**Background**

Our mines haul broken ore from loading points up long ramps to ore passes. Shift changes and blasting gas keep drivers out of the drifts for hours each day. We need a driverless underground mining truck that a driver can also take over. We plan to build 60 a year.

**Goals**

- Carry 63 t of broken ore at 2.2 t/m³, filled by a loader.
- Climb a 14% ramp fully loaded at 7 km/h or more; restart and park on 20%; reach 30 km/h on the level.
- Turn within an outer radius of 11 m, and steer from lock to lock in 7 s. After an engine failure, one more full sweep must remain.
- Reach the discharge position in 20 s. Where the ore has to slide out by itself, no surface under it may then be flatter than 35°.
- Keep all wheels on the ground with one front wheel raised 250 mm.
- See and stop for an obstacle when travelling either way.
- Build cost of at most EUR 1.0 million, with at most EUR 200,000 of tooling made for this product.

**Constraints**

- Travelling: at most 13 m long, 3.9 m wide and 3.9 m high, with 350 mm of ground clearance. Headroom at the ore pass is 7.5 m.
- Empty mass of at most 54 t, set by the workshop hoists.
- The mines stock tyres 35/65R33 (2.0 m diameter, 0.9 m wide) on five-piece rims.
- Diesel is available underground; there is no charging or overhead line. Service equipment is 24 V.
- Cab for one, with roll-over protection to ISO 3471 and a second exit to ISO 2867 (650 x 470 mm).
- Anything raised or moving can be locked mechanically for service.
- Wet, dusty, corrosive air from 0 to 40 °C; rough rock floor; work round the clock.

## Design

**What the ramp and the load ask for**

With an empty mass of 48 t the loaded truck weighs 111 t, or 1,089 kN. On 14%, with 3% rolling resistance, it needs 183 kN at the tyres. At 7 km/h that is 356 kW. Restarting on 20% takes about 250 kN, and parking there 53 kNm a wheel.

**Bending the truck instead of its wheels**

A rigid truck with a 5.9 m wheelbase has to steer its inner front wheel about 64° to keep its corner inside 11 m. There is no room for that with driven tyres 0.9 m wide. I therefore split the frame at an upright hinge, 3,980 ahead of the rear axle and 1,920 behind the front one. At 45° of lock the front corner runs on a radius of 9.7 m.

The hinge has two bearing points 1,035 apart. The payload puts 618 x 1,450 / 5,900 = 152 kN on the front axle, which makes 292 kNm at the hinge, or 282 kN on each point. Halving the spacing would double that force. Each point has a 120 pin in double shear (12 MPa) and two tapered roller bearings.

Two cylinders of 140 bore steer. At 21.5 MPa they give about 220 kNm at full lock, where their arms are shortest. Turning an axle that carries half the truck on dry rock takes an estimated 0.7 x 544 kN x 0.32 m = 122 kNm, with 0.32 as the mean arm of the tyres' scrub.

**A box that drops between the tyres**

An ejector plate would save headroom, but it adds a sliding wall and a long ram. The 7.5 m at the ore pass allows tipping: at 68° the box reaches 6.64 m. A flat floor above the tyres also fits under 3.9 m, but carries the ore high. I drop a trough 1,300 wide between the wheels, so the front floor lies at 1,110. Deflectors ahead of the wheel wells turn the ore into the trough.

The payload lies 2.25 m ahead of the box pivots and makes 1,390 kNm; the box adds about 140. On an arm of 1,773 each hoist cylinder pushes 431 kN, and its 180 bore gives 547 kN. The 150 second stage gives 380 kN. Where it takes over, at 32° with all the ore still aboard, it needs about 270.

As the box lifts, each pivot carries 214 kN. Bronze bushes bear it at 214,000 / (120 x 78) = 23 MPa.

**Getting the drive over the front axle**

Engine and transmission are 2.9 m long together, and only 1.46 m lies between hinge bulkhead and front axle. The engine therefore stands ahead of the axle beside the cab. A gearbox lifts the drive 700 to a transmission above the axle, and a drop box brings it down to the shafts.

Generator and wheel motors would remove this detour, but I expect them to strain the cost target. Bought mechanical axles stay.

The engine gives 565 kW and 3,260 Nm. First gear makes 3,260 x 4.0 x 1.6 x 0.9 = 18.8 kNm at the drop box. Through axles of 19:1 that is 357 kN at a 1.0 m tyre radius. At converter stall the output rises to 33.8 kNm, shared by two shafts rated 25 kNm each.

The shaft through the hinge has its joints 270 either side of the steering axis. Each bends half the lock, so the shaft turns evenly. Its spline takes up 41.

**Keeping four tyres on rock**

The rear axle is bolted to its frame. The front axle sits on a carrier with one ball joint at its nose, a cross rod and two gas-sprung struts. It rolls 8° each way, which lifts one wheel 327 over the other.

**Plate, because sixty a year pays for no patterns**

Patterns for cast hinge nodes and dies for pressed panels would eat into the tooling budget. Frames, box and cab are welded from cut and bent plate, with some sawn hollow section:

- Frames are S355. The rear rails are 60 thick and see about 160 MPa just behind the hoist cylinders' outriggers, counting the rail plate alone.
- Surfaces under the ore are 450 HB wear steel, 20 on floor, trough walls and tail ramp, 12 to 15 elsewhere. Rims, ribs and lugs are S355, which saves cost.
- Hoods and tanks are S235, laser cut and bent.
- Joint pins are turned from 42CrMo4, induction hardened and ground. Pin bores are machined after cutting, and rail and pivot bosses are bored in line after welding.

Axles, engine, gearboxes, cylinders, bearings, valves, lamps, scanners and controllers are bought.

**Running without a driver**

A laser scanner with 80 m range and a camera look out at each end. The rear pair rides on the box's lamp bar. Spring-applied wet brakes give an estimated 78 kNm a wheel. Down 14% at 35 km/h that leaves (312 - 151) / 111 = 1.45 m/s², so the truck stops in about 42 m, including one second of reaction.

A stop circuit cuts engine and hoist but leaves the steering alive. Two 32 L accumulators feed the steering when the engine fails, and a 24 V emergency pump refills them unless a stop cuts it.

**Hoses through a moving joint**

Hoses and looms leave the front bulkhead through windows above the shaft, hang in a bight past the steering axis, and run on inside the rear rails through 140 holes with rubber liners. The computers sit in a sealed cabinet behind the cab.

**Building and servicing it**

The weldments are bored and painted first. Hinge bearings go into the rear frame, and the front frame slides over them with 2 to spare on each side. Shims fill that gap before the pins drop in. Axles, drive line, cylinders, tanks, cab and hood follow; then the box is lowered and pinned, and the wheels go on. For service a bar pins the frames straight (ISO 10570), and two props hold the raised box (ISO 13333).

**Check against the brief**

- Payload of 63 t: hoist met; heaped volume estimated at 32 m³ against 29 needed, to be tested.
- 7 km/h on 14%: engine power suffices, 396 of 565 kW. First gear ends at 5.9 km/h, so second must be 3.3:1 or less; the gear steps are to be tested.
- Restart on 20%: met, 357 kN against 250.
- Parking on 20%: 78 kNm against 53 by estimate; to be tested.
- 30 km/h: met, 35 at 1,900 rpm in top gear, a little less on squashed tyres.
- Turning radius: met, 9.7 m against 11. Lock to lock: 6 s against 7, met with 204 of the pumps' 350 L/min.
- Sweep after engine failure: 20.4 L needed, about 21 L stored, or 20 at 0 °C without the pump. But the pressure ends at 8 MPa, where the cylinders give only 82 kNm. That may do for a rolling truck, not for a standing one, which needs 122. For that the emergency pump has to help, with 12 L/min at up to 21.5 MPa. Down to the 21.5 x 122 / 220 = 12 MPa needed, the accumulators' gas swells from 64 x 7 / 21.5 = 20.8 L to about 1.52 times that and gives 10.8 L. The pump adds the other 9.6 L in 48 s, within the minute it may run; to be tested.
- Discharge in 20 s: met, 17.4 s at 301 of 350 L/min. Flattest surface: 41° against 35° at the tail ramp, met; sticky fines may still hang there.
- Raised wheel: 327 mm at ride height. With the struts pushed in, the bump stops leave less; to be tested loaded.
- See and stop: about 42 m against 80 m; to be tested. The scanners sweep level, at 1.4 and 1.9 m; lower obstacles need a tilted one at each end.
- Driver taking over: wheel, pedals and lever are there; the switch-over is to be tested.
- Size: met, 11.6 x 3.48 x 3.46 m against 13 x 3.9 x 3.9, over tail beam and lifting ears.
- Ground clearance: 425 under the hinge and about 378 at full bump, both on round tyres. Loaded tyres squash and may take it below 350, at full bump with just 28 mm of squash, so the lower hinge and the undersides of both frames beside it must rise; to be tested.
- Headroom: met, 6.64 m against 7.5.
- Empty mass: 48 t by estimate, against 54.
- Diesel and 24 V: met. Tyres: met in size, but the payload alone adds 24 t to each rear one, so their load rating is still to be cleared with the supplier.
- Roll-over protection: to be tested. Second exit: met, 674 x 494 against 650 x 470, clear with its rubber still in place.
- Service locks: hinge and box have them, and spring brakes hold the wheels. Twice the steering force puts 227 MPa in the lock bar; pins, welds and props are still to be calculated. Missed for the struts, which have no lock; the front frame must be set on stands. Before release it needs a steel block on each side that locks in between bump stop and axle; the model doesn't have these blocks yet.
- Environment: seals, paint and cooling are to be tested. Fatigue of the rail welds, round the clock at 160 MPa, must be worked out.
- Cost and tooling: not costed. Before release both need priced lists, against EUR 1.0 million and 200,000. Cut plate, bought axles and wear steel only under the ore serve them.

Two more weak spots remain. The pivot bushes run close to the 25 MPa I allow greased bronze under shock; a tenth more on one side passes it, so pins and bushes must grow in diameter. With the centre differential locked, one shaft could see the full stall torque, so the controller must limit it.

design.py (build123d, millimetres) builds the pieces and their assembly, and ends with product, the parts list, where each made piece names the folder of its shop programs. Its other words: bodies: what moves as one, the first standing still; joins: how the copies of a body hold; joints: a tree, each at 0 in the pose drawn; stops: copies that meet at the end of a range; loops: pins that close a linkage; couples: gears, screws, belts and cables; rolls: how it runs on the floor; cables: drawn only; order: each copy with the way it comes from, and how far; show: about six seconds of the product at work; along: threaded on before the wire is fixed; carries: the load of its use; yearly: how many are made in a year; spec: the ratings, loads, sizes and flows of such a product; turn: leaves its place by turning; drives: what moves each axis; tools: tool points with their payload. Part 1 of 6:

FILE: design.py
"""Articulated underground dump truck, 63 t, equipped for driverless running.

x runs to the right, y forward from the rear axle, z up from the floor. The plates of a weldment
share its datum; turned, sawn and bought pieces stand on their own axes.
"""

import math

from build123d import *


# ---------------------------------------------------------------- main sizes
AXLE_Z, TRACK, TYRE_W = 1000, 2350, 900
HINGE_Y, FRONT_Y, NOSE_Y = 3980, 5900, 9750
PIVOT_Y, PIVOT_Z = -800, 1590
STEER_LOCK, TIP, PITCH, ROLL = 45, 68, 4, 8  # degrees
SHAFT_DROP = 60  # pinions below the axles
SHAFT_Z = AXLE_Z - SHAFT_DROP

# ---------------------------------------------------------------- wheels and axles
RIM_R, RIM_HALF, RIM_FLANGE_R, RIM_T = 419, 355, 508, 16  # rim 33-28.00/3.5
TREAD_BLOCKS, TREAD_DEPTH, TREAD_MID = 23, 55, 120
TREAD_BLOCK = [(-470, 280), (-390, 262, 120), (-232, 163, 120), (-167, 153, 120), (-56, 165, 50), (-10, 125), (25, 70, 30),
               (-8, 14), (-84, -48, 80), (-139, -58, 80), (-204, -48, 120), (-380, 62, 120), (-470, 82)]
STUDS, STUD_PCD, HUB_FACE, DISC_T = 20, 700, 1190, 25
BEAM_HALF_H, BEAM_HALF_W, BEAM_END, BRAKE_FLANGE_R = 140, 150, 700, 260
BOWL_X, BOWL_R, BANJO_HALF, BOWL_DEPTH, BANJO_BLEND = -40, 228, 170, 160, 35
BLOCK_W, BLOCK_HALF, BLOCK_TOP, BLOCK_BOTTOM = 124, 220, 185, -180
CLAMP_X, CLAMP_Y, CLAMP_L = (422, 550), 187, 490
AXLE_WASHER_T, DOWEL_D, DOWEL_L = 5, 30, 70
PINION_FACE, HUB_BEARINGS, BRAKE_PACK = 470, (880, 1266), 880
PINION_BEARINGS, PINION_BEARING_W = (290, 380), 40
SUN_R, PLANET_ORBIT, GEAR_FROM, GEAR_TO = 55, 151.5, 1350, 1460
BRAKE_DISCS, STEEL_PLATE_T, LINING_T, BRAKE_GAP = 10, 7, 5, 0.15
BEVEL_RATIO, HUB_RATIO, DROP_RATIO, FIRST_GEAR = 3.46, 5.5, 1.6, 4.0

# ---------------------------------------------------------------- cardan shafts and gearboxes
FLANGE_R, FLANGE_T, COMPANION_T, FLANGE_PCD, YOKE_L = 115, 20, 30, 190, 120
TRUNNION_D, EAR_IN, EAR_OUT, EAR_R, SLIP_L = 44, 65, 95, 40, 330
HINGE_JOINTS = (HINGE_Y - 270, HINGE_Y + 270)
FRONT_JOINTS = (4840, FRONT_Y - PINION_FACE - YOKE_L)
LONG_SHAFT, SHORT_SHAFT, SUPPORT_L, SUPPORT_BODY = 1260, 400, 300, 160
WING_L, SHORT_SLIP = 110, 25  # the short shafts close or open by so much
SUPPORT_Y = [PINION_FACE + LONG_SHAFT + SUPPORT_L / 2 + k * (LONG_SHAFT + SUPPORT_L) for k in (0, 1)]
TOP_SHAFT_Z, CRANK_Z, ENGINE_Y = 1950, 1250, 7180
DROP_L, TRANSMISSION_Y, TRANSMISSION_L, INPUT_BOX_L, INPUT_NECK = 240, 5120, 1400, 220, 72
DROP_GEARS = [(TOP_SHAFT_Z, 125), (1659, 166), (1317, 176), (SHAFT_Z, 201)]  # height and radius
INPUT_GEAR_R, MESH_PLAY, MOUNT_T, ARM_T = 175, 0.05, 40, 32
# Captive isolators: outside diameter, bore of the seat, thickness of the seat, and of the rubber on each side of it
ISOLATOR, CAB_ISOLATOR, ISOLATOR_CAP_T = (120, 70, ARM_T, 32), (100, 76, 40, 30), 8

# ---------------------------------------------------------------- pinned joints
PIN_D, PIN_PLAY, PIN_L, PIN_OUT = 80, 0.1, 168, 30
PRESS, BUSH_PLAY = 0.09, 0.2  # interference of bushes and bearing rings; a bush's bore closes by as much
NIPPLE_D, NIPPLE_L, GREASE_D, GREASE_PAST, OUTLET_D = 10, 16, 8.5, 8, 5
LUG_T, LUG_R, CLEVIS = 40, 100, 76
KEEPER_T, KEEPER_PLAY, KEEPER_FROM, KEEPER_TO, KEEPER_W, KEEPER_BOLTS = 12, 0.5, 30, 82, 116, [(60, -38), (60, 38)]
EYE_R, EYE_W, EYE_SEAT, EYE_BALL, EYE_RING_W = 85, 50, 120, 105, 74  # spherical bearing GE80, wide inner ring
HOIST_X, HOIST_BASE, HOIST_TOP = 830, (1800, 600), (1000, 2010)
HOIST_PIN_D, HOIST_SEAT, HOIST_BALL, HOIST_RING_W, RACE_W = 110, 160, 140, 70, 55  # spherical bearing GE110
HOIST_CLEVIS, HOIST_LUG_R, HOIST_EYE = 72, 125, (110, 60, HOIST_SEAT)  # radius, width and bore of the eye
STAGE_STROKE = 1020  # both stages end their stroke just past full tip
STEER_Z, STEER_BASE, STEER_EYE, STEER_LUG_RUN = 813, (800, 2290), (520, HINGE_Y + 130), 380
STRUT_X, STRUT_Y, STRUT_LOW, STRUT_HIGH = 330, 6400, 660, 1520
ROD_Y, ROD_Z, ROD_ENDS = 6640, 690, (270, -330)
BALL_Y, BALL_Z, BALL_D, BALL_SEAT, BALL_W, BALL_SPHERE = 4910, 640, 100, 160, 85, 140  # spherical bearing GEH100
BALL_EYE_R, BALL_EYE_T, BALL_CLEVIS, BALL_PIN_L, BALL_PLATE_Y, WASHER_T, WASHER_PCD = 120, 60, 136, 228, 4775, 12, 196
PIVOT_PIN_D, PIVOT_BOSS_D, PIVOT_BOSS_T = 120, 200, 10
BUSH_D, BUSH_L, BUSH_FLANGE_D, BUSH_FLANGE_T = 135, 39, 170, 3
LOCK_PIN, PROP_PIN = (70, 180, 85, 13), (50, 200, 66, 9)  # clevis pins ISO 2341: diameter, length, and those of the head
LOCK_PLAY, LINCH_D, LINCH_FROM_END, LINCH_PULL = 1, 11, 19, 100
# Articulation lock to ISO 10570, for twice the steering force
LOCK_L, LOCK_T, LOCK_W, LOCK_EYE_R, LOCK_LUG_R, LOCK_Z, LOCK_REACH, LOCK_X = 900, 60, 100, 100, 90, 1000, 130, -440
# Box props to ISO 13333. They stow inboard of the rear tyres, with the stow pins ahead of these, and their bosses hold them outside the rail's flange
PROP_L, PROP_T, PROP_W, PROP_EYE_R, PROP_FOOT, PROP_DIP, PROP_SWING = 1150, 30, 80, 55, (50, 1400), 18, 137.5
BOSS_L, PROP_REST_D, PROP_REST_AT = 85, 40, 900

# ---------------------------------------------------------------- steering hinge
HINGE_Z = (615, 1650)
HINGE_PIN_D, CUP_D, BEARING_T, CUP_W, CONE_W, SHOULDER = 120, 215, 61.5, 50, 58, 8  # tapered roller bearing 32224
CONE_Z = SHOULDER + BEARING_T - CONE_W
HOUSING_D, HOUSING_HALF, HOUSING_RIM_D, CAP_T, CAP_PCD = 280, 75, 296, 20, 248
SPACER_D, SHIM_T, SEAL_D, SEAL_W = 150, 2, 180, 15  # lip seal 150 x 180 x 15
TONGUE_T, TONGUE_R, FORK_T, FORK_R, FORK_HALF = 80, 215, 50, 170, 110
ROOT_FACE = 6  # of the double-bevel welds that join tongues and forks to the bulkheads
HEAD_D, HEAD_T, HEAD_PCD, END_CAP_D, END_CAP_PCD, SENSOR_SHAFT_D = 220, 20, 170, 170, 70, 14

# ---------------------------------------------------------------- rear frame
RAIL_IN, RAIL_OUT, RAIL_HEAD_R = 456, 516, 115
RAIL_X = (RAIL_IN + RAIL_OUT) / 2
RAIL_LOW, RAIL_TOP, RAIL_KNEE_Y, RAIL_PEAK, RAIL_END = 460, 960, 1890, (-100, 1690), 2860
PAD_T, PAD_HALF, FLANGE_PLATE_T, NOSE_T = 40, 250, 20, 80
PAD_Z = AXLE_Z + BLOCK_TOP + PAD_T
RAIL_SLOPE = [(PAD_HALF, PAD_Z - PAD_T), (850, RAIL_LOW)]
MEMBER_HALF, MEMBER_Y, MEMBER_TOP, MEMBER_T, MEMBER_R, MEMBER_FRONT = 627, -780, 1470, 20, 80, -420
TOW_Y, TOW_D, TOW_L, TOW_LUGS, TOW_HALF = MEMBER_Y - 100, 90, 188, (1310, 1450), 290
GEAR_PLATE_Y = -560
REAR_BULKHEAD_Y, REAR_BULKHEAD_HALF, BULKHEAD_T = 3560, 300, 40  # front face
TONGUE_ROOT = REAR_BULKHEAD_Y - HINGE_Y
OUTRIGGER_Y, OUTRIGGER_Z, OUTRIGGER_END, OUTRIGGER_SIZE = 2050, 715, 980, (250, 450, 16)
REST_Y, REST_T = 2590, 60
SWITCH_AT, SWITCH, SWITCH_GAP, FLAG_T = (RAIL_X - 78, 2220), (40, 64, 50), 12, 15  # the box-down switch and its flag
HOSE_WAYS = [(360, 900, 1080), (360, SUPPORT_Y[0] + SUPPORT_BODY / 2 + LUG_T, 720), (310, RAIL_END + LUG_T, 760)]  # through the cross plates
WAY_D, HOIST_WAY, STEER_WAY = 140, (1390, 710), (2560, 620)  # through the rails

# ---------------------------------------------------------------- box, inside faces
SIDE_X, TROUGH_X, CHINE_Z, WELL_Z, TAIL_Y = 1690, 650, 2300, 2120, -1600
FLOOR_Z, FLOOR_HALF, FLOOR_Y = 1110, 1000, (1750, 3000)
WELL_TOP_Y, HEAD_Y, CORNER = 1300, 3900, 590
FLOOR_T, WALL_T, WELL_T, LEDGE = 20, 12, 15, 35
TAIL_BEND, TAIL_LIP, TAIL_HALF, TAIL_R = (-1845, 2690), (-1650, 2820), 1740, 36
RAMP_ANGLE, BOW_RIB = 27, (120, 80, 12, 1000)
RUNNER_T, HOIST_RIB_Y, HOIST_RIB_T = 50, 660, 30
RIM_TOP, RIM_SIZE, RIM_WALL, RIM_X, RIM_FROM, RIM_KNEE = 3370, 120, 8, 1660, -850, (-1180, 3030)
BOX_LUG_X, BOX_LUG_R, TIE_X, STUD_X = 570, 110, 825, 1350
LAMP_BAR_Y, LAMP_FACE_Y, LAMP_HALF, LAMP_IN, LAMP_LOW, LAMP_HIGH = -930, -1080, 670, 275, 1710, 2005
LAMP_COVER_X, LAMP_COVER, LAMP_COVER_T = 390, (190, 270), 6

# ---------------------------------------------------------------- front frame and bodywork
FRONT_BULKHEAD_Y, FRONT_BULKHEAD_HALF = 4440, 540  # front face
FRAME_IN, FRAME_OUT, FRAME_FLANGE, FENDER_IN = 435, 495, (355, 500), 480
FRAME_LOW, ARCH_Z, ARCH_END, FRAME_TOP, BAY_RAIL_TOP, FRAME_STEP = 450, 1420, 6540, 1900, 1150, (6850, 7350)
BODY_HALF, DECK_Z, DECK_T, GUARD_Y, BAY_Y = 1700, 2280, 12, 4800, 7030
CHAMFER_Y, FACE_Y, FACE_HALF, SILL_T, SILL_Z, BAY_Z = 8700, 9600, 1150, 20, (800, 1250), 845
BUMPER_HALF, BUMPER_Z = 1080, (860, 1160)
HOOD_T, HOOD_LEFT, HOOD_SKIRT, HOOD_FRONT_Z, LOW_HOOD_Z = 6, -520, 1190, 2080, (1850, 1680)
HOOD_END_T, HOOD_RIB_T, HOOD_RIB_LOW, HOOD_RIB_X, HOOD_BEARER_Y, SKIRT_LOW = 15, 10, 2200, 550, 8540, 1700
COOLER_X, COOLER_Z, DUCT_WALL_Y, SEAL_GAP, COOLER_SEAL = (-490, 1050), (30, 810), 9158, 14, (40, 20)  # the cooler and the air duct ahead of it
CAB_X, CAB_Y, CAB_FLOOR, CAB_TOP, CAB_WAIST, CAB_RAKE, CAB_T = (-1690, -550), (7140, 8620), 1312, 2900, 1950, 220, 8
DOOR_Y, DOOR_Z, POST, POST_WALL = (7330, 8080), (1370, 2740), 120, 10
DOOR_T, DOOR_GAP, DOOR_LAP, SEAL_T, HINGE_RISE = 6, 7, 25, 10, 25
DOOR_X, DOOR_HINGE_Y, DUCT_D = CAB_X[0] - DOOR_GAP - DOOR_T, DOOR_Y[1] + 45, 100
ESCAPE_WINDOW = (7360, 8070, DECK_Z + 30, 2840)  # second exit, over the hood; ISO 2867 asks for 650 x 470
PILOT_D, PILOT_WAY = 30, (8380, 1560)  # the steering wheel's four pilot hoses in their sleeve, and their way out of the cab
DUCTS = [(x, DECK_Z + 140) for x in (-1280, -880)]
FUEL_TANK, OIL_TANK, CABINET = (1060, 1080, 760), (960, 1100, 380), (700, 1100, 260)
BAFFLE_Y, COVER_FLANGE_T = (-275, 0, 275), 20  # in and on the oil tank
DRAIN_D, DRAIN_PITCH, DRAIN_SPIGOT, DRAIN_BOSS_T, DRAIN_RING = 22, 1.5, 36, 12, (27, 1.5)  # plug DIN 910 M22 x 1.5 on a ring DIN 7603
RESERVE_D, RESERVE_L, RESERVE_WAY = 229, 1250, (4610, 640)  # steering accumulators, and their hose way through the rails
TANK_WAY, TANK_WAY_D, RETURN_WAY, PORT_Y = (7450, 950), 260, (8300, 940), 7480  # through the rails
FIREWALL_Y, FIREWALL_Z, FIREWALL_IN, FIREWALL_T = 8280, 1670, 540, 4
SCANNER_Y, SCANNER_Z, GUARD_HALF, GUARD_TOP, GUARD_T = FACE_Y - 110, 1420, 160, 1620, 12
LOOM_X, LOOM_Y, LOOM_Z, LOW_LOOM_Z = (-835, -770), (5430, 5855), 2180, 2150  # through cabinet floor and fenders
# Diameter, x and y of each cable there
LOOM = [*((d, LOOM_X[0] + 25, LOOM_Y[0] + 24 + 25 * k) for k, d in enumerate((7, 18, 12, 8, 7, 7, 7, 12, 7, 7, 14, 16, 16, 16, 12, 14))),
        *((7, LOOM_X[1] - 15, LOOM_Y[0] + 36.5 + 25 * k) for k in (0, 2, 3, 4, 5, 10, 12, 13, 14))]
HANDRAIL, STEP = (33.7, 4, 100, 900, 1080), (25, 0, 60, 450, -240)  # diameter, wall, bend radius, width, height
RAIL_FOOT, RAIL_FOOT_T, FOOT_HOLE, GUARD_LOW, RISE = 80, 10, (310, 150), 900, 400
CARRIER_T, CARRIER_LOW, CARRIER_NOSE_Y, CARRIER_NOSE_T, CARRIER_WAIST_Y = 50, 490, 5050, 60, 5620
BOARD, BOARD_HOLES = (140, 100, 2.4), [(x, y) for x in (-65, 65) for y in (-45, 45)]
# Supply, loop A, loop B, reset and three outputs
BOARD_TERMINALS = [(17 * k - 51, -40) for k in range(7)]

X, Y, Z = Vector(1, 0, 0), Vector(0, 1, 0), Vector(0, 0, 1)
CUT = Mode.SUBTRACT
CLEAR = {4: 4.5, 6: 6.6, 10: 11, 12: 13.5, 16: 17.5, 20: 22, 24: 26, 36: 39}  # ISO 273 medium


# ================================================================ sketches and features
def side(x):
    """Sketch plane of (y, z); it faces right."""
    return Plane.YZ.offset(x)


def cross(y):
    """Sketch plane of (x, z); it faces the rear."""
    return Plane.XZ.offset(-y)


def level(z):
    """Sketch plane of (x, y); it faces up."""
    return Plane.XY.offset(z)


def outline(plane, *corners):
    """A closed sketch through corners (u, v), or (u, v, radius) where they are rounded."""
    runs = []
    for before, corner, after in zip(corners[-1:] + corners[:-1], corners, corners[1:] + corners[:1]):
        tip = Vector(*corner[:2])
        if len(corner) == 2:
            runs.append([tip])
            continue
        a, b = ((Vector(*c[:2]) - tip).normalized() for c in (before, after))
        half, r = math.radians(a.get_angle(b)) / 2, corner[2]
        runs.append([tip + a * (r / math.tan(half)), tip + (a + b).normalized() * (r / math.sin(half) - r), tip + b * (r / math.tan(half))])
    with BuildSketch(plane) as sketch:
        with BuildLine():
            for run, following in zip(runs, runs[1:] + runs[:1]):
                if len(run) == 3:
                    ThreePointArc(*run)
                if (following[0] - run[-1]).length > 1e-5:
                    Line(run[-1], following[0])
        make_face()
    return sketch.sketch


def eye(before, centre, r, after):
    """The two corners that carry an anticlockwise outline from before round a circle to after."""
    def touch(point, way):
        u, v = point[0] - centre[0], point[1] - centre[1]
        return math.atan2(v, u) + way * math.acos(r / math.hypot(u, v))
    start = touch(before, 1)
    quarter = (touch(after, -1) - start) % math.tau / 4
    reach = r / math.cos(quarter)
    return [(centre[0] + reach * math.cos(start + k * quarter), centre[1] + reach * math.sin(start + k * quarter), r) for k in (1, 3)]


def lug(before, centre, r, after):
    return [before, *eye(before, centre, r, after), after]


def both(*half):
    """Corners on the right, followed by their mirror images."""
    return [*half, *((-c[0], *c[1:]) for c in reversed(half) if c[0])]


def pane(plane, u0, u1, v0, v1, r=0):
    return outline(plane, *((u, v, r) if r else (u, v) for u, v in ((u0, v0), (u1, v0), (u1, v1), (u0, v1))))


def discs(plane, d, *centres):
    with BuildSketch(plane) as sketch:
        with Locations(*(centres or [(0, 0)])):
            Circle(d / 2)
    return sketch.sketch


def slots(plane, centre, length, width, pitch, rows, columns=1):
    """A field of level slots."""
    with BuildSketch(plane) as sketch:
        with Locations(centre), GridLocations(length + 40, pitch, columns, rows):
            SlotOverall(length, width)
    return sketch.sketch


def circle(pcd, count, start=0):
    return [(pcd / 2 * math.cos(a), pcd / 2 * math.sin(a)) for a in (math.radians(start + 360 * k / count) for k in range(count))]


def grid(us, vs):
    return [(u, v) for u in us for v in vs]


def block(x0, x1, y0, y1, z0, z1, r=0, mode=Mode.ADD):
    extrude(pane(level(z0), x0, x1, y0, y1, r), z1 - z0, mode=mode)


def turn(axis, *profile, mode=Mode.ADD):
    """Revolves a profile of (radius, place along the axis) about X, Y or Z."""
    radial = Y if axis == X else X
    revolve(outline(Plane((0, 0, 0), radial, radial.cross(axis)), *profile), Axis((0, 0, 0), axis), mode=mode)


def ring(axis, inner, outer, start, end):
    turn(axis, (inner, start), (outer, start), (outer, end), (inner, end))


def drill(places, d, depth=70):
    with Locations(*places):
        Hole(d / 2, depth)


def inset(path, t):
    """The corners of an open path, moved t to its left."""
    ways = [(Vector(*b[:2]) - Vector(*a[:2])).normalized() for a, b in zip(path, path[1:])]
    lefts = [Z.cross(w) for w in ways]
    moves = [lefts[0], *((a + b) / (1 + a.dot(b)) for a, b in zip(lefts, lefts[1:])), lefts[-1]]
    return [(c[0] + m.X * t, c[1] + m.Y * t) for c, m in zip(path, moves)]


def fold(plane, t, r, path, span=None):
    """Bent plate, t thick, on the left of a path of corners (u, v); r is the inside radius of its bends.
    It reaches over span along the plane's normal, or as each corner (u, v, from, to) says."""
    spans = [c[2:] or span for c in path]
    points, axis = [plane.from_local_coords(c[:2]) for c in path], plane.z_dir
    ways = [(b - a).normalized() for a, b in zip(points, points[1:])]
    turns = [0, *(a.get_signed_angle(b, axis) for a, b in zip(ways, ways[1:])), 0]
    radii = [r + t if angle > 0 else r for angle in turns]
    backs = [radius * math.tan(math.radians(abs(angle)) / 2) for radius, angle in zip(radii, turns)]
    for k, way in enumerate(ways):
        left, start, end = axis.cross(way), points[k] + way * backs[k], points[k + 1] - way * backs[k + 1]
        run, angle = (end - start).length, turns[k + 1]
        extrude(outline(Plane(start, axis, left), (spans[k][0], 0), (spans[k][1], 0), (spans[k + 1][1], run), (spans[k + 1][0], run)), t)
        if angle:
            centre = end + left * math.copysign(radii[k + 1], angle)
            revolve(pane(Plane(end, axis, way), *spans[k + 1], -t, 0), Axis(centre, axis * math.copysign(1, angle)), abs(angle))


def facet(away, *points):
    """The sketch of a flat plate through points in space; it faces the way given."""
    a, b, c = (Vector(p) for p in points[:3])
    normal = (b - a).cross(c - b).normalized()
    plane = Plane(a, (b - a).normalized(), normal * math.copysign(1, normal.dot(away)))
    return outline(plane, *((p.X, p.Y) for p in (plane.to_local_coords(Vector(q)) for q in points)))


def hollow_section(w, h, wall, length, start=0, end=0):
    """EN 10219 section along X from 0, w along Y; start and end are its mitres in degrees."""
    extrude(pane(side(-w), -w / 2, w / 2, -h / 2, h / 2, 2 * wall), length + 2 * w)
    extrude(pane(side(-w), wall - w / 2, w / 2 - wall, wall - h / 2, h / 2 - wall, wall), length + 2 * w, mode=CUT)
    split(bisect_by=Plane((0, 0, 0), z_dir=X.rotate(Axis.Z, -start)), keep=Keep.TOP)
    split(bisect_by=Plane((length, 0, 0), z_dir=X.rotate(Axis.Z, -end)), keep=Keep.BOTTOM)


def weld_bevels(y, way, low, high):
    """Chamfers both faces of a level plate at 45 degrees, along its edge at y; the plate lies toward way."""
    leg = (high - low - ROOT_FACE) / 2
    for z, up in ((low, 1), (high, -1)):
        extrude(outline(side(0), (y, z), (y + way * leg, z), (y, z + up * leg)), FRONT_BULKHEAD_HALF, both=True, mode=CUT)


def hoop(d, wall, r, width, height):
    with BuildLine() as path:
        FilletPolyline((0, 0, 0), (0, 0, height), (width, 0, height), (width, 0, 0), radius=r)
    with BuildSketch(Plane(path.line @ 0, z_dir=path.line % 0)) as section:
        Circle(d / 2)
        if wall:
            Circle(d / 2 - wall, mode=CUT)
    sweep(section.sketch, path.wire())


# ================================================================ places
def seat(origin, normal=Z, x_dir=None):
    """A place whose z points along normal."""
    return Plane(origin, x_dir or (Y if abs(normal.X) > 0.99 else X), normal).location


def spots(places, points, z=0):
    return [place * Pos(u, v, z) for place in places for u, v in points]


def across(point):
    return Vector(-point.X, point.Y, point.Z)


def pair(piece, normal=None):
    """A piece on the right, and the same piece turned over on the left."""
    own = Plane(piece.center(), z_dir=normal or piece.faces().sort_by(SortBy.AREA)[-1].normal_at())
    other = Plane(across(own.origin), across(own.x_dir), -across(own.z_dir))
    return [Pos() * piece, other.location * own.location.inverse() * piece]


def link(start, end, pin):
    """The place of a cylinder or rod: z from its first pin to its second, x along the pins."""
    return Plane(start, pin, (Vector(end) - Vector(start)).normalized()).location


def on_line(a, b, u):
    return a[1] + (b[1] - a[1]) * (u - a[0]) / (b[0] - a[0])


SIDES = (1, -1)  # right, then left
AXLES = [Pos(0, 0, AXLE_Z), Pos(0, FRONT_Y, AXLE_Z) * Rot(0, 0, 180)]
WHEEL_ENDS = [axle * Rot(0, 0, a) for axle, turns in zip(AXLES, ((0, 180), (180, 0))) for a in turns]
WHEELS = [end * Pos(TRACK / 2, 0, 0) for end in WHEEL_ENDS]
WHEEL_NUTS = spots([end * side(HUB_FACE + DISC_T).location for end in WHEEL_ENDS], circle(STUD_PCD, STUDS))
CLAMPS = grid([s * x for s in SIDES for x in CLAMP_X], (-CLAMP_Y, CLAMP_Y))
CARRIER_Z = AXLE_Z + BLOCK_BOTTOM - CARRIER_T
AXLE_STUDS, AXLE_BOLTS = (spots([place], CLAMPS) for place in (Pos(0, 0, PAD_Z), Pos(0, FRONT_Y, AXLE_Z + BLOCK_TOP)))
AXLE_WASHERS = spots([seat((0, 0, AXLE_Z + BLOCK_BOTTOM), -Z), seat((0, FRONT_Y, CARRIER_Z), -Z)], CLAMPS)
AXLE_NUTS = spots(AXLE_WASHERS, [(0, 0)], AXLE_WASHER_T)
DOWEL_SPOTS = [(s * CLAMP_X[1], 0) for s in SIDES]
DOWELS = spots([Pos(0, 0, AXLE_Z + BLOCK_TOP), Pos(0, FRONT_Y, AXLE_Z + BLOCK_BOTTOM)], DOWEL_SPOTS)

# Eyes of the cylinders, struts and cross rod: centre, direction of the pin, side of the keeper.
EYES = [*((Vector(s * HOIST_X, *HOIST_BASE), X * s, Y) for s in SIDES),
        *((Vector(s * HOIST_X, *HOIST_TOP), X * s, Y) for s in SIDES),
        *((Vector(s * STEER_BASE[0], STEER_BASE[1], STEER_Z), Z, -Y) for s in SIDES),
        *((Vector(s * STEER_EYE[0], STEER_EYE[1], STEER_Z), Z, Y) for s in SIDES),
        *((Vector(s * STRUT_X, STRUT_Y, STRUT_HIGH), Y, -X * s) for s in SIDES),
        *((Vector(s * STRUT_X, STRUT_Y, STRUT_LOW), -Y, -Z) for s in SIDES),
        (Vector(ROD_ENDS[0], ROD_Y, ROD_Z), Y, -Z), (Vector(ROD_ENDS[1], ROD_Y, ROD_Z), Y, Z)]
EYE_AT = [centre for centre, _, _ in EYES]
EYE_PLACES = [seat(*e) for e in EYES]
BALL = seat((0, BALL_Y, BALL_Z), X)
PINS = [*(place * Pos(0, 0, (HOIST_CLEVIS if k < 4 else CLEVIS) / 2 + LUG_T) for k, place in enumerate(EYE_PLACES)),
        *(seat((s * BOX_LUG_X, PIVOT_Y, PIVOT_Z), X * s, Y) for s in SIDES), BALL * Pos(0, 0, BALL_CLEVIS / 2 + LUG_T) * Rot(0, 0, 180)]
PIN_KINDS = [("Hoist pin", HOIST_PIN_D, PIN_L)] * 4 + [("Link pin", PIN_D, PIN_L)] * 10 + [("Pivot pin", PIVOT_PIN_D, PIN_L)] * 2 + [("Ball pin", BALL_D, BALL_PIN_L)]
KEEPERS = [pin * Pos((d - PIN_D) / 2, 0, 0) for pin, (_, d, _) in zip(PINS, PIN_KINDS)]
PIVOT_BOSSES = [seat((s * x, PIVOT_Y, PIVOT_Z), X * s * way) for x, way in ((RAIL_OUT, 1), (RAIL_IN, -1)) for s in SIDES]
HOISTS = [link(EYE_AT[k], EYE_AT[k + 2], X) for k in (0, 1)]
STEERS = [link(EYE_AT[k], EYE_AT[k + 2], Z) for k in (4, 5)]
STRUTS = [link(EYE_AT[k], EYE_AT[k + 2], Y) for k in (8, 9)]
HOIST_L, STEER_L, STRUT_L = ((EYE_AT[k] - EYE_AT[k + 2]).length for k in (0, 4, 8))
HINGES = [Pos(0, HINGE_Y, z) for z in HINGE_Z]
HINGE_HALVES = [hinge * Rot(a, 0, 0) for hinge in HINGES for a in (0, 180)]
HINGE_HEADS = [hinge * Pos(0, 0, FORK_HALF + FORK_T) for hinge in HINGES]
HINGE_ENDS = [hinge * Rot(180, 0, 0) * Pos(0, 0, FORK_HALF + FORK_T) for hinge in HINGES]
BALL_SIDES = [BALL * Rot(a, 0, 0) for a in (0, 180)]
HINGE_NIPPLE = Rot(0, 0, 30) * seat((HOUSING_RIM_D / 2, 0, 64), X)
NIPPLES = [*(pin * seat((0, 0, -length), -Z) for pin, (_, _, length) in zip(PINS, PIN_KINDS)), *(hinge * HINGE_NIPPLE for hinge in HINGES)]
GROMMETS = [*(seat((s * x, y, z), -Y) for x, y, z in HOSE_WAYS for s in SIDES), *(seat((s * RAIL_OUT, *way), -X * s) for way in (HOIST_WAY, STEER_WAY) for s in SIDES),
            *(seat((s * FRAME_IN, *RESERVE_WAY), X * s) for s in SIDES), seat((-FRAME_IN, *RETURN_WAY), -X)]
TANK_GROMMETS = [seat((s * FRAME_IN, *TANK_WAY), X * s) for s in SIDES]

# The lock bar turns on the front bulkhead; its other end is pinned to the left mudguard for driving, and to the rear frame for service.
NOSE_START, NOSE_WAY = Vector(RAIL_OUT - NOSE_T, RAIL_END + LUG_T, 0), Y.rotate(Axis.Z, 20)
NOSE_OUT = NOSE_WAY.cross(Z)
LOCK_PIVOT = Vector(LOCK_X, FRONT_BULKHEAD_Y - BULKHEAD_T - LOCK_REACH, 0)


def lock_hole(start, way):
    """The first point of a line that lies a bar's length from the lock's pivot."""
    gap = LOCK_PIVOT - start
    return start + way * (gap.dot(way) - math.sqrt(LOCK_L ** 2 - gap.cross(way).length ** 2))


LOCK_STOWED = lock_hole(Vector(-BODY_HALF, GUARD_Y - 20 - LOCK_REACH, 0), X)
LOCK_SET = lock_hole(across(NOSE_START + NOSE_OUT * (NOSE_T + LOCK_REACH)), across(NOSE_WAY))
LOCK_LUG_Z = (LOCK_Z - LUG_T, LOCK_Z + LOCK_T + 4)
LOCK_LUGS = [seat(hole + Z * z, Z, Y) for hole in (LOCK_PIVOT, LOCK_STOWED) for z in LOCK_LUG_Z]
NOSE_LOCK_LUGS = [seat(LOCK_SET + Z * z, Z, -across(NOSE_OUT)) for z in LOCK_LUG_Z]
LOCK_BAR = seat(LOCK_PIVOT + Z * LOCK_Z, Z, LOCK_STOWED - LOCK_PIVOT)
LOCK_PINS = spots(LOCK_LUGS[1::2], [(0, 0)], LUG_T)
# A prop lies on a peg along each rear rail; swung up past centre it leans on the raised box, and its stow pin then goes into the pivot lug.
PROP_WAY, PROP_SAG = Y.rotate(Axis.X, -PROP_DIP), Z * -LOCK_PLAY / 2
PROP_ENDS = [Vector(0, *PROP_FOOT) + PROP_WAY * along for along in (0, PROP_L)]
PROP_BOSSES = [seat(end + X * s * RAIL_OUT, X * s) for end in PROP_ENDS for s in SIDES]
PROPS = [seat(PROP_ENDS[0] + X * s * (RAIL_OUT + BOSS_L) + PROP_SAG, X * s, PROP_WAY) for s in SIDES]
PROP_RESTS = [seat(PROP_ENDS[0] + PROP_SAG + PROP_WAY * PROP_REST_AT + PROP_WAY.cross(X) * (PROP_W + PROP_REST_D) / 2 + X * s * RAIL_OUT, X * s) for s in SIDES]
PROP_PINS = [Pos(PROP_SAG) * boss * Pos(0, 0, BOSS_L + PROP_T) for boss in PROP_BOSSES]
TOW = Pos(0, TOW_Y, MEMBER_TOP)
LINCH_SEAT = Pos(0, 0, LINCH_FROM_END) * side(0).location
LINCH_PINS = [*(pin * Pos(0, 0, -size[1]) * Rot(0, 0, 180) * LINCH_SEAT for pins, size in ((LOCK_PINS, LOCK_PIN), (PROP_PINS, PROP_PIN)) for pin in pins),
              TOW * Pos(0, 0, -TOW_L) * LINCH_SEAT]

SUPPORTS = [Pos(0, y, SHAFT_Z) for y in SUPPORT_Y]
LONG_SHAFTS = [Pos(0, y - (SUPPORT_L + LONG_SHAFT) / 2, SHAFT_Z) for y in SUPPORT_Y]
SHORT_SHAFTS = [Pos(0, y, TOP_SHAFT_Z) for y in (TRANSMISSION_Y - SHORT_SHAFT / 2, TRANSMISSION_Y + TRANSMISSION_L + SHORT_SHAFT / 2)]
CROSSES = [Pos(0, y, SHAFT_Z) * Rot(0, 0, a) for y, a in zip((*HINGE_JOINTS, *FRONT_JOINTS), (0, 180, 0, 180))]
DROP_BOX, TRANSMISSION, ENGINE = Pos(0, FRONT_BULKHEAD_Y, 0), Pos(0, TRANSMISSION_Y, TOP_SHAFT_Z), Pos(0, ENGINE_Y, CRANK_Z)
FOOT_X = 435  # feet of engine and coolers
TRANSMISSION_FEET, ENGINE_FEET, COOLER_FEET = (grid((-x, x), ys) for x, ys in ((FOOT_X - 20, (250, 1000)), (FOOT_X, (330, 1350)), (FOOT_X, (-130, 130))))
DROP_EARS, SUPPORT_EARS = grid((-285, 285), (850, 1600, 1980)), grid((-155, 155), (-65, 65))
SAE_1, SAE_1_PILOT, SAE_C = circle(530.2, 12, 15), 511.2, [(0, -90.5), (0, 90.5)]  # flywheel housing SAE J617 No. 1 and pump pads
PUMP_PADS, PUMP_L = [(-240, 380), (240, 380), (0, -20)], 280
BRAKE_COILS = (-75, -25, 25, 75)
PUMPS = spots([ENGINE * cross(-INPUT_BOX_L).location], PUMP_PADS)
COOLER = Pos(0, 9200, BAY_RAIL_TOP + FLANGE_PLATE_T + MOUNT_T)
FANS = spots([COOLER * cross(-90).location], [(-80, 420), (660, 420)])
CAB_FEET = grid((CAB_X[0] + 70, CAB_X[1] - 70), (CAB_Y[0] - 55, CAB_Y[1] + 45))
CAB_FLOOR_T, CAB_BEARER_T = 30, CAB_ISOLATOR[2]
CAB_BEARER_Z = CAB_FLOOR - CAB_FLOOR_T - CAB_ISOLATOR[3]
MOUNTS = spots([COOLER], COOLER_FEET, -MOUNT_T)
ISOLATORS = [*spots([Pos(0, TRANSMISSION_Y, FRAME_TOP + FLANGE_PLATE_T)], TRANSMISSION_FEET), *spots([Pos(0, ENGINE_Y, BAY_RAIL_TOP + FLANGE_PLATE_T)], ENGINE_FEET)]
ISOLATOR_H = 2 * MOUNT_T + ARM_T
CAB_ISOLATORS = spots([Pos(0, 0, CAB_BEARER_Z - CAB_BEARER_T / 2)], CAB_FEET)
CAB_MID = sum(CAB_X) / 2
CABINET_AT, SKID_X = Pos(-1020, 5750, DECK_Z + 20), 310
BOARDS = spots([CABINET_AT * Pos(70, 0, 16)], [(0, -400), (0, -220)])
HINGE_SENSOR = HINGE_HEADS[1] * Pos(0, 0, 70)

# Equipment that stands on a foot plate: its places, the holes of the plate, and their thread.
REAR_FACE, FRONT_FACE = cross(LAMP_FACE_Y).location, seat((0, FACE_Y + HOOD_T, 0), Y, -X)
LEFT_CHAMFER = Vector(BODY_HALF - FACE_HALF, FACE_Y - CHAMFER_Y, 0).normalized()
REAR_BAR, REAR_GEAR = cross(LAMP_BAR_Y - 10).location, cross(GEAR_PLATE_Y - 20).location
LAMP_COVERS = spots([REAR_FACE], [(s * LAMP_COVER_X, (LAMP_LOW + LAMP_HIGH) / 2) for s in SIDES])
COVER_FACE = REAR_FACE * Pos(0, 0, LAMP_COVER_T)
FITTED = {
    "Tail lamp": (spots([REAR_FACE], [(-562, 1856), (562, 1856)]), [(0, -124), (0, 124)], 6),
    "Work lamp": (spots([COVER_FACE], [(-385, 1915), (385, 1915)]), [(0, -58), (0, 58)], 6),
    "Reversing alarm": (spots([COVER_FACE], [(-385, 1768)]), [(-44, -20), (44, -20)], 6),
    "Stop button": ([COVER_FACE * Pos(415, 1785), *(seat((s * (BODY_HALF - 200), GUARD_Y - 20, 1500), -Y) for s in SIDES),
                     seat((CAB_MID + 380, 8300, 1900))], [(-32, 0), (32, 0)], 6),
    "Camera": ([REAR_BAR * Pos(-183, 1905), FRONT_FACE * Pos(620, 1600)], [(-44, 0), (44, 0)], 6),
    "Scanner": ([REAR_BAR * Pos(0, 1880), seat((0, SCANNER_Y, SCANNER_Z), Y, -X)], grid((-88, 88), (-60, 100)), 6),
    "Radio": ([REAR_BAR * Pos(195, 1900)], [(0, -62), (0, 62)], 6),
    "Junction box": ([REAR_GEAR * Pos(-140, 1620), seat((CAB_X[1] - CAB_T, 7700, 1550), -X), Pos(-800, 9450, BAY_Z)], [(-108, 0), (108, 0)], 6),
    "Grease block": ([REAR_GEAR * Pos(350, 1630)], [(0, -66), (0, 66)], 6),
    "Tilt sensor": ([REAR_GEAR * Pos(-350, 1630), seat((-620, LAMP_BAR_Y, 1860), Y)], [(0, -66), (0, 66)], 6),
    "Box switch": ([seat((*SWITCH_AT, RAIL_TOP), -Z)], [(0, -42), (0, 42)], 6),
    "Head lamp": (spots([FRONT_FACE], [(s * x, 1420) for s in SIDES for x in (760, 980)]), [(0, -88), (0, 88)], 6),
    "Antenna": ([Pos(x, 7300, CAB_TOP) for x in (CAB_X[0] + 250, CAB_X[1] - 250)], [(-45, 0), (45, 0)], 6),
    "Beacon": ([Pos(CAB_MID, 7300, CAB_TOP)], [(-70, 0), (70, 0)], 6),
    "Main switch": ([seat((-(BODY_HALF + FACE_HALF) / 2, (CHAMFER_Y + FACE_Y) / 2, 1050), Z.cross(LEFT_CHAMFER), LEFT_CHAMFER)], [(-55, 0), (55, 0)], 6),
    "Controller": (spots([CABINET_AT], [(-150, -150), (-150, 100), (-150, 350)], 6), [(-115, 0), (115, 0)], 6),
    "Navigation computer": (spots([CABINET_AT], [(150, 330)], 6), [(0, -175), (0, 175)], 6),
    "Terminal rail": (spots([CABINET_AT], [(80, -10)], 6), [(0, -110), (0, 110)], 6),
    "Fuse box": (spots([CABINET_AT], [(-150, -400)], 6), [(-115, 0), (115, 0)], 6),
    "Button panel": ([seat((CAB_MID - 390, 8370, 1900), Z, Y)], [(-80, 0), (80, 0)], 6),
    "Oil breather": ([seat((-1480, BAY_Y, 1560), Y, -X)], [(-55, 0), (55, 0)], 6),
    "Tank cover": ([seat((-1100 - OIL_TANK[0] / 2 - COVER_FLANGE_T, 7410, 1040), -X) * Rot(0, 0, 180)], grid((-75, 75), (-110, 0, 110)), 6),
    "Display": ([seat((CAB_MID + 200, 8400, 1900))], [(-60, 0), (60, 0)], 6),
    "Tip lever": ([seat((CAB_MID + 380, 8420, 1900))], [(-45, 0), (45, 0)], 6),
    "Steering column": ([seat((CAB_MID - 150, 8350, 1900))], [(-80, 0), (80, 0)], 6),
    "Pedal": ([Pos(CAB_MID - 150 + x, 8330, CAB_FLOOR) for x in (110, -110)], [(0, -110), (0, 110)], 6),
    "Door hinge": ([seat((CAB_X[0], DOOR_HINGE_Y, z), -X) for z in (1550, 2560)], grid((35, 62), (-40, 40)), 6),
    "Door latch": ([seat((DOOR_X, DOOR_Y[0] + 60, 1750), -X)], [(-45, 0), (175, 0)], 6),
    "Door switch": ([seat((CAB_X[0] + CAB_T, DOOR_Y[0] - 18, 1560), X)], [(-10, -42), (-10, 42)], 6),
    "Rest pad": ([Pos(s * RAIL_X, REST_Y, RAIL_TOP + FLANGE_PLATE_T) for s in SIDES], [(-75, -252), (75, 252)], 12),
    "Main valve": ([seat((FRAME_IN, 4980, 1500), -X)], grid((-170, 170), (-130, 130)), 12),
    "Brake valve": ([seat((-FRAME_IN, 4980, 1620), X)], [(-130, 0), (130, 0)], 12),
    "Accumulator": ([seat((-FRAME_IN, y, 1210), X) for y in (4830, 5030)] + [seat((s * FRAME_IN, 6000, 1680), -X * s) * Rot(0, 0, 90) for s in SIDES],
                    [(0, -200), (0, 200)], 12),
    "Steering accumulator": ([seat((s * FRAME_OUT, RESERVE_WAY[0], 1300), X * s, Y * s) for s in SIDES], grid((-138, 138), (-400, 400)), 12),
    "Return filter": ([seat((-FRAME_IN, 8640, 860), X)], [(-115, 120), (115, 120)], 12),
    "Air cleaner": ([seat((1100, BAY_Y, 1940), Y, -X)], grid((-250, 250), (-150, 150)), 12),
    "Exhaust filter": ([Pos(1320, 8650, BAY_Z) * Rot(0, 0, 15)], circle(620, 4, 45), 12),
    "Battery": ([Pos(x, 9050, BAY_Z) for x in (-680, -980)], [(0, -280), (0, 280)], 12),
    "Fuel tank": ([Pos(1090, 7660, BAY_Z)], grid((-400, 400), (-FUEL_TANK[1] / 2 - 35, FUEL_TANK[1] / 2 + 35)), 12),
    "Oil tank": ([Pos(-1100, 7850, BAY_Z)], grid((-350, 350), (-OIL_TANK[1] / 2 - 35, OIL_TANK[1] / 2 + 35)), 12),
    "Seat": ([Pos(CAB_MID - 150, 7700, CAB_FLOOR)], grid((-170, 170), (-200, 200)), 12),
    "Air conditioner": ([Pos(-1080, 6680, DECK_Z)], [(-430, 0), (430, 0)], 12),
    "Extinguisher": ([Pos(x, 6300, DECK_Z) for x in (850, 1220)], [(0, -400), (0, 400)], 12),
    "Grease pump": ([Pos(850, 5250, DECK_Z)], [(-130, 0), (130, 0)], 12),
    "Cooling pump": ([PUMPS[2] * Pos(0, 0, PUMP_L)], [(-53, 0), (53, 0)], 12),
    "Emergency pump": ([Pos(-1330, 8790, BAY_Z)], [(-110, 0), (110, 0)], 12),
}
TANKS = [FITTED[name][0][0] for name in ("Fuel tank", "Oil tank")]
FILLERS = [tank * seat((s * size[0] / 2, 380, 200), X * s) for tank, size, s in zip(TANKS, (FUEL_TANK, OIL_TANK), SIDES)]
BREATHER = TANKS[0] * Pos(380, 260, FUEL_TANK[2])
FUEL_VENT = Vector(BODY_HALF - SILL_T - 25, BREATHER.position.Y, BAY_Z)
DRAINS = [tank * seat((s * 380, -380, 0), -Z) for tank, s in zip(TANKS, SIDES)]
FOOT_T, LEAD_HOLE = {6: 6, 12: 10}, 25


def fixings(*names):
    return [place for name in names for place in spots(FITTED[name][0], FITTED[name][1], FOOT_T[FITTED[name][2]])]


def foot(name, w, h, r=8):
    """The foot plate of a piece of equipment, with its holes."""
    _, holes, thread = FITTED[name]
    block(-w / 2, w / 2, -h / 2, h / 2, 0, FOOT_T[thread], r)
    drill(holes, CLEAR[thread], FOOT_T[thread])


def fit(name, *which, lead=LEAD_HOLE):
    """Tapped holes and a cable hole for some copies of a piece of equipment."""
    places, holes, thread = FITTED[name]
    chosen = [places[k] for k in which] if which else places
    drill(spots(chosen, holes), thread, 22)
    drill(chosen, lead, 22)


def flange_bolts(*yokes):
    return spots([yoke * seat((0, FLANGE_T, 0), Y) for yoke in yokes], circle(FLANGE_PCD, 4, 45))


def shaft_ends(places, length):
    return [place * Rot(0, 0, a) * Pos(0, -length / 2, 0) for place in places for a in (0, 180)]


HATCHES = [Pos(x, 7900, DECK_Z) for x in (0, 1100)]
HATCH, HATCH_T, HATCH_SCREWS = (820, 1200), 4, grid((-385, 385), (-570, 0, 570))
FILTER_COVER_AT, FILTER_COVER = seat((BODY_HALF + HOOD_T, BAY_Y + 320, 1940), X), 540
FILTER_COVER_SCREWS = grid(*[(18 - FILTER_COVER / 2, FILTER_COVER / 2 - 18)] * 2)
LOW_HOOD_Y, LID, LID_SCREWS = CAB_Y[1] + 120, (600, 740), grid((-280, 280), (-345, 0, 345))
LOW_HOOD = [Vector(-840, y, z) for y, z in zip((LOW_HOOD_Y, FACE_Y), LOW_HOOD_Z)]
BATTERY_LID = seat(LOW_HOOD[0], X.cross(LOW_HOOD[1] - LOW_HOOD[0]).normalized()) * Pos(0, 410, HOOD_T)
COVER_SCREWS = grid((-590, 590), (4900, 5900, 6900))
LAMP_COVER_SCREWS = grid(*((12 - size / 2, size / 2 - 12) for size in LAMP_COVER))
TAIL_UP = Vector(0, TAIL_BEND[0] - TAIL_Y, TAIL_BEND[1] - CHINE_Z).normalized()
TAIL_FACE = seat((0, TAIL_Y, CHINE_Z), X.cross(TAIL_UP)) * Pos(0, 0, WALL_T)
BELLY_Z, BELLY_Y = 560, (6950, 8520)

# Bolts by what they hold: thread, length, places.
# All are grade 10.9 with a locking patch, and from M12 up stand on hardened washers that are left out
BOLTS = {
    **{name: (thread, {6: 12, 12: 25}[thread], fixings(name)) for name, (_, _, thread) in FITTED.items()},
    "Keeper": (12, 30, spots(KEEPERS, KEEPER_BOLTS, KEEPER_T)),
    "Bearing cap": (12, 40, spots(HINGE_HALVES, circle(CAP_PCD, 6), HOUSING_HALF + CAP_T)),
    "Hinge pin": (16, 50, spots(HINGE_HEADS, circle(HEAD_PCD, 4, 45), HEAD_T)),
    "Pin head": (16, 50, spots(HINGE_HEADS, circle(END_CAP_PCD, 3), HEAD_T)),
    "End cap": (16, 50, spots(HINGE_ENDS, circle(END_CAP_PCD, 3), HEAD_T)),
    "Sensor bracket": (12, 25, spots([Pos(0, 3645, HINGE_Z[1] + TONGUE_T / 2 + 8)], [(-35, 0), (35, 0)])),
    "Hinge sensor": (6, 12, spots([HINGE_SENSOR], [(-42, 0), (42, 0)], 14)),
    "Ball washer": (12, 30, spots(BALL_SIDES, circle(WASHER_PCD, 4, 45), BALL_EYE_T / 2 + WASHER_T)),
    "Shaft support": (20, 60, spots([s * cross(SUPPORT_BODY / 2 - 30).location for s in SUPPORTS], SUPPORT_EARS)),
    "Long shaft": (16, 50, flange_bolts(*shaft_ends(LONG_SHAFTS, LONG_SHAFT))),
    "Short shaft": (16, 50, flange_bolts(*shaft_ends(SHORT_SHAFTS, SHORT_SHAFT))),
    "Flange yoke": (16, 50, flange_bolts(*(place * Pos(0, -YOKE_L, 0) for place in CROSSES))),
    "Drop box": (24, 70, spots([DROP_BOX * seat((0, 35, 0), Y, -X)], DROP_EARS)),
    "Input gearbox": (12, 40, spots([ENGINE * cross(-20).location], SAE_1)),
    "Pump": (16, 50, spots(PUMPS, SAE_C, 25)),
    "Mount": (16, 50, spots(MOUNTS, [(0, 0)], MOUNT_T + ARM_T)),
    "Isolator": (20, 130, spots(ISOLATORS, [(0, 0)], ISOLATOR_H)),
    "Cab": (36, 100, spots([Pos(0, 0, CAB_FLOOR)], CAB_FEET)),
    "Belly guard": (16, 50, spots([seat((0, 0, BELLY_Z - 15), -Z, -X)], grid((-465, 465), (7100, 7800, 8450)))),
    "Hood": (12, 25, [*(seat((BODY_HALF + HOOD_T, y, 1220), X) for y in (7200, 7850, 8500)), *spots([FRONT_FACE], grid((-950, -350, 350, 950), [1220]))]),
    "Hood end": (12, 35, spots([cross(BAY_Y - 20).location], [*grid((-570, 720, 1150, 1600), [HOOD_RIB_LOW + 35]), (-570, SKIRT_LOW + 50)])),
    "Hatch": (6, 12, spots(HATCHES, HATCH_SCREWS, HATCH_T)),
    "Filter cover": (6, 12, spots([FILTER_COVER_AT], FILTER_COVER_SCREWS, HATCH_T)),
    "Firewall": (12, 20, [*spots([Pos(0, FIREWALL_Y + 40, BAY_Z + FIREWALL_T)], [(x, 0) for x in (620, 1280, 1600)]),
                          *spots([seat((0, BAY_Y + FIREWALL_T, FIREWALL_Z + 45), Y)], [(x, 0) for x in (620, 1600)])]),
    "Lamp cover": (6, 12, spots(LAMP_COVERS, LAMP_COVER_SCREWS, LAMP_COVER_T)),
    "Tail vent": (12, 20, [TAIL_FACE * Pos(1460, 45)]),
    "Battery lid": (6, 12, spots([BATTERY_LID], LID_SCREWS, HOOD_T)),
    "Centre cover": (12, 20, spots([Pos(0, 0, DECK_Z + HOOD_T)], COVER_SCREWS)),
    "Cabinet lid": (6, 12, [CABINET_AT * seat((s * (CABINET[0] / 2 + 4), y, CABINET[2] - 30), X * s) for s in SIDES for y in (-450, 450)]),
    "Cabinet": (12, 35, spots([CABINET_AT], grid((-SKID_X, SKID_X), (-CABINET[1] / 2 - 25, CABINET[1] / 2 + 25)))),
}


def bolts(name):
    return BOLTS[name][2]


def bolts_of_size(thread, length):
    return [place for d, l, places in BOLTS.values() if (d, l) == (thread, length) for place in places]


# ================================================================ rear frame: welded S355
def rail_top(y):
    return on_line(RAIL_PEAK, (RAIL_KNEE_Y, RAIL_TOP), y)


def make_rear_rail():
    tail = MEMBER_Y + MEMBER_T
    with BuildPart() as rail:
        extrude(outline(side(RAIL_IN), (tail, PAD_Z, 100), (PAD_HALF, PAD_Z), RAIL_SLOPE[0], (*RAIL_SLOPE[1], 100), (RAIL_END, RAIL_LOW), (RAIL_END, RAIL_TOP),
                        (RAIL_KNEE_Y, RAIL_TOP, 60), *lug((*RAIL_PEAK, 300), (PIVOT_Y, PIVOT_Z), RAIL_HEAD_R, (tail, MEMBER_TOP))), RAIL_OUT - RAIL_IN)
        drill(spots([side(RAIL_X).location], [(PIVOT_Y, PIVOT_Z)]), BUSH_D)
        drill(spots([side(RAIL_X).location], [HOIST_WAY, STEER_WAY]), WAY_D)  # hose ways
        drill(PROP_BOSSES[::2], PROP_PIN[0] + LOCK_PLAY)
    return rail.part


def make_pivot_boss():
    """Welded to each face of the rail's head and bored in line with it, it backs the bush out to its flange."""
    with BuildPart() as boss:
        extrude(discs(level(0), PIVOT_BOSS_D), PIVOT_BOSS_T)
        Hole(BUSH_D / 2)
    return boss.part


def make_rear_flange():
    with BuildPart() as flange:
        fold(side(RAIL_X), FLANGE_PLATE_T, 80, [(380, rail_top(380)), (RAIL_KNEE_Y, RAIL_TOP), (RAIL_END, RAIL_TOP)], (-100, 100))
        drill(fixings("Rest pad")[:2], 12)
        drill(fixings("Box switch"), 6)
    return flange.part


def make_slope_flange():
    """It widens below the axle, and shields the hoses."""
    edge = [(RAIL_X - 100, 490), (RAIL_X - 100, PAD_HALF), (RAIL_X + 100, PAD_HALF), (RAIL_X + 100, 490), (630, 600), (630, 810), (240, 810), (240, 600)]
    with BuildPart() as flange:
        extrude(facet(-Y, *((x, y, on_line(*RAIL_SLOPE, y)) for x, y in edge)), FLANGE_PLATE_T)
        fillet(max((e for e in flange.edges() if abs(e.length - FLANGE_PLATE_T) < 0.01), key=lambda e: e.center().X + e.center().Y), 80)
    return flange.part


def make_axle_pad():
    """The axle's studs screw into it from below and end flush, clear of the rail's weld."""
    with BuildPart() as pad:
        extrude(pane(level(PAD_Z - PAD_T), RAIL_X - 130, RAIL_X + 130, -PAD_HALF, PAD_HALF, 20), PAD_T)
        drill(AXLE_STUDS[:4], 36)
        drill(DOWELS[:1], DOWEL_D)
    return pad.part


def make_cross_member():
    low = PAD_Z - MEMBER_T
    with BuildPart() as member:
        fold(side(0), MEMBER_T, MEMBER_R, [(MEMBER_Y, MEMBER_TOP), (MEMBER_Y, low), (MEMBER_FRONT, low)], (-MEMBER_HALF, MEMBER_HALF))
    return member.part


def make_member_end():
    tail, top = MEMBER_Y + MEMBER_T, MEMBER_TOP - MEMBER_T
    with BuildPart() as end:
        extrude(outline(side(MEMBER_HALF - MEMBER_T), (tail, PAD_Z, MEMBER_R + 2), (MEMBER_FRONT, PAD_Z), (GEAR_PLATE_Y - 20, top), (tail, top)), MEMBER_T)
    return end.part


def make_member_top():
    with BuildPart() as top:
        block(-RAIL_IN, RAIL_IN, MEMBER_Y + MEMBER_T, GEAR_PLATE_Y - 20, MEMBER_TOP - MEMBER_T, MEMBER_TOP)
    return top.part


def make_member_cap():
    with BuildPart() as cap:
        block(RAIL_OUT, MEMBER_HALF, MEMBER_Y + MEMBER_T, GEAR_PLATE_Y - 20, MEMBER_TOP - MEMBER_T, MEMBER_TOP)
    return cap.part


def make_tow_lug():
    with BuildPart() as plate:
        extrude(outline(level(0), *lug((-TOW_HALF, MEMBER_Y - 12), (0, TOW_Y), 70, (TOW_HALF, MEMBER_Y - 12)), (TOW_HALF, MEMBER_Y), (-TOW_HALF, MEMBER_Y)), MEMBER_T)
        drill([(0, TOW_Y, 0)], TOW_D - 19)
    return plate.part


TOW_PIN = [(0, -TOW_L), (33, -TOW_L), (35, 2 - TOW_L), (35, 0), (44, 0), (45, 1), (45, 7), (44, 8), (0, 8)]


def make_tow_pin():
    with BuildPart() as pin:
        turn(Z, *TOW_PIN)
        drill([Pos(0, 0, -TOW_L) * LINCH_SEAT], LINCH_D)
    return pin.part


def make_gear_plate():
    """Closes the cross member and carries the junction box, the frame's tilt sensor and the grease block."""
    with BuildPart() as plate:
        extrude(outline(cross(GEAR_PLATE_Y), *both((RAIL_IN, PAD_Z), (RAIL_IN, MEMBER_TOP), (395, MEMBER_TOP), (395, 1750, 30))), 20)
        drill(spots([cross(GEAR_PLATE_Y).location], [(60, 1540), (210, 1540)]), 90)
        drill([*fixings("Junction box")[:2], *fixings("Grease block"), *fixings("Tilt sensor")[:2]], 6)
    return plate.part


def make_gear_rib():
    """It stiffens the gear plate over the cable holes."""
    back = GEAR_PLATE_Y - 20
    with BuildPart() as rib:
        extrude(outline(level(1630), (-15, back), (-15, back - 35, 15), (235, back - 35, 15), (235, back)), 20)
    return rib.part


def rear_cross_plate(way, low, edge, top, notch):
    """A plate between the rails, notched for the shaft, with a hose way on each side."""
    x, y, z = way
    extrude(outline(cross(y), *both((RAIL_IN, low), (RAIL_IN, edge), (x, edge), (notch + 80, top), (notch, top), (notch, SHAFT_Z - notch - 10, notch - 10))), LUG_T)
    drill(spots([cross(y).location], [(s * x, z) for s in SIDES]), WAY_D)


def make_axle_cross_plate():
    with BuildPart() as plate:
        rear_cross_plate(HOSE_WAYS[0], 540, 1250, 1230, 240)
    return plate.part


def make_bearing_cross_plate():
    with BuildPart() as plate:
        rear_cross_plate(HOSE_WAYS[1], RAIL_LOW, RAIL_TOP - 20, 1055, 125)
        drill(bolts("Shaft support")[:4], 20, 80)
    return plate.part


def make_end_cross_plate():
    with BuildPart() as plate:
        extrude(outline(cross(RAIL_END + LUG_T), *both((RAIL_OUT, RAIL_LOW), (RAIL_OUT, RAIL_TOP + 20), (140, RAIL_TOP + 20), (140, SHAFT_Z - 150, 120))), LUG_T)
        drill(spots([cross(RAIL_END).location], [(s * HOSE_WAYS[2][0], HOSE_WAYS[2][2]) for s in SIDES]), WAY_D)
    return plate.part


def make_rear_belly():
    with BuildPart() as belly:
        extrude(outline(level(RAIL_LOW - 20), *both((RAIL_OUT + 30, 950, 20), (RAIL_OUT + 30, RAIL_END + 60), (REAR_BULKHEAD_HALF + 30, REAR_BULKHEAD_Y))), 20)
        for y in (1450, 2430):
            extrude(pane(level(RAIL_LOW - 20), -200, 200, y - 250, y + 250, 100), 20, mode=CUT)  # drains
    return belly.part


def make_nose_plate():
    length = (REAR_BULKHEAD_Y - BULKHEAD_T - NOSE_START.Y + NOSE_T * NOSE_WAY.X) / NOSE_WAY.Y
    with BuildPart() as plate:
        extrude(outline(Plane(NOSE_START, NOSE_WAY, NOSE_OUT), (0, RAIL_LOW), (length, RAIL_LOW), (length, HINGE_Z[1] + 20), (length - 50, HINGE_Z[1] + 20), (130, RAIL_TOP + 20, 200), (0, RAIL_TOP + 20)), NOSE_T)
    return plate.part


def make_rear_bulkhead():
    face, top = cross(REAR_BULKHEAD_Y), HINGE_Z[1] + TONGUE_T / 2
    with BuildPart() as plate:
        extrude(outline(face, *both((REAR_BULKHEAD_HALF + 10, RAIL_LOW), (REAR_BULKHEAD_HALF + 10, top + 20, 20))), BULKHEAD_T)
        drill([face.location * Pos(0, SHAFT_Z)], 250)
        extrude(pane(face, -170, 170, 1190, 1410, 60), BULKHEAD_T, mode=CUT)
        drill(bolts("Shaft support")[4:], 20, 80)
    return plate.part


def make_tongue(bevelled=True):
    with BuildPart() as tongue:
        extrude(outline(level(-TONGUE_T / 2), *lug((REAR_BULKHEAD_HALF, TONGUE_ROOT), (0, 0), TONGUE_R, (-REAR_BULKHEAD_HALF, TONGUE_ROOT))), TONGUE_T)
        Hole((HOUSING_D + 1) / 2)
        drill([HINGES[1].inverse() * place for place in bolts("Sensor bracket")], 12, 100)
        if bevelled:
            weld_bevels(TONGUE_ROOT, 1, -TONGUE_T / 2, TONGUE_T / 2)
    return tongue.part


def make_tongue_gusset():
    top = HINGE_Z[1] - TONGUE_T / 2
    with BuildPart() as gusset:
        extrude(outline(side(200), (REAR_BULKHEAD_Y, top - 330), (REAR_BULKHEAD_Y + 20, top - 330), (REAR_BULKHEAD_Y + 130, top - 20), (REAR_BULKHEAD_Y + 130, top), (REAR_BULKHEAD_Y, top)), LUG_T)
    return gusset.part


def make_outrigger():
    with BuildPart() as beam:
        hollow_section(*OUTRIGGER_SIZE, OUTRIGGER_END - RAIL_OUT)
    return beam.part


def make_outrigger_cap():
    w, h, _ = OUTRIGGER_SIZE
    with BuildPart() as cap:
        extrude(pane(side(OUTRIGGER_END), OUTRIGGER_Y - w / 2 + 8, OUTRIGGER_Y + w / 2 - 8, OUTRIGGER_Z - h / 2 + 8, OUTRIGGER_Z + h / 2 - 8, 24), 12)
        drill([side(OUTRIGGER_END).location * Pos(OUTRIGGER_Y, OUTRIGGER_Z - 160)], 18)  # vent
    return cap.part


def bore_pin(k, depth=90):
    """The bore of a pin, and the tapped holes of its keeper, in the lug under it."""
    drill([PINS[k]], PIN_KINDS[k][1], depth)
    drill(spots([KEEPERS[k]], KEEPER_BOLTS), 12, depth)
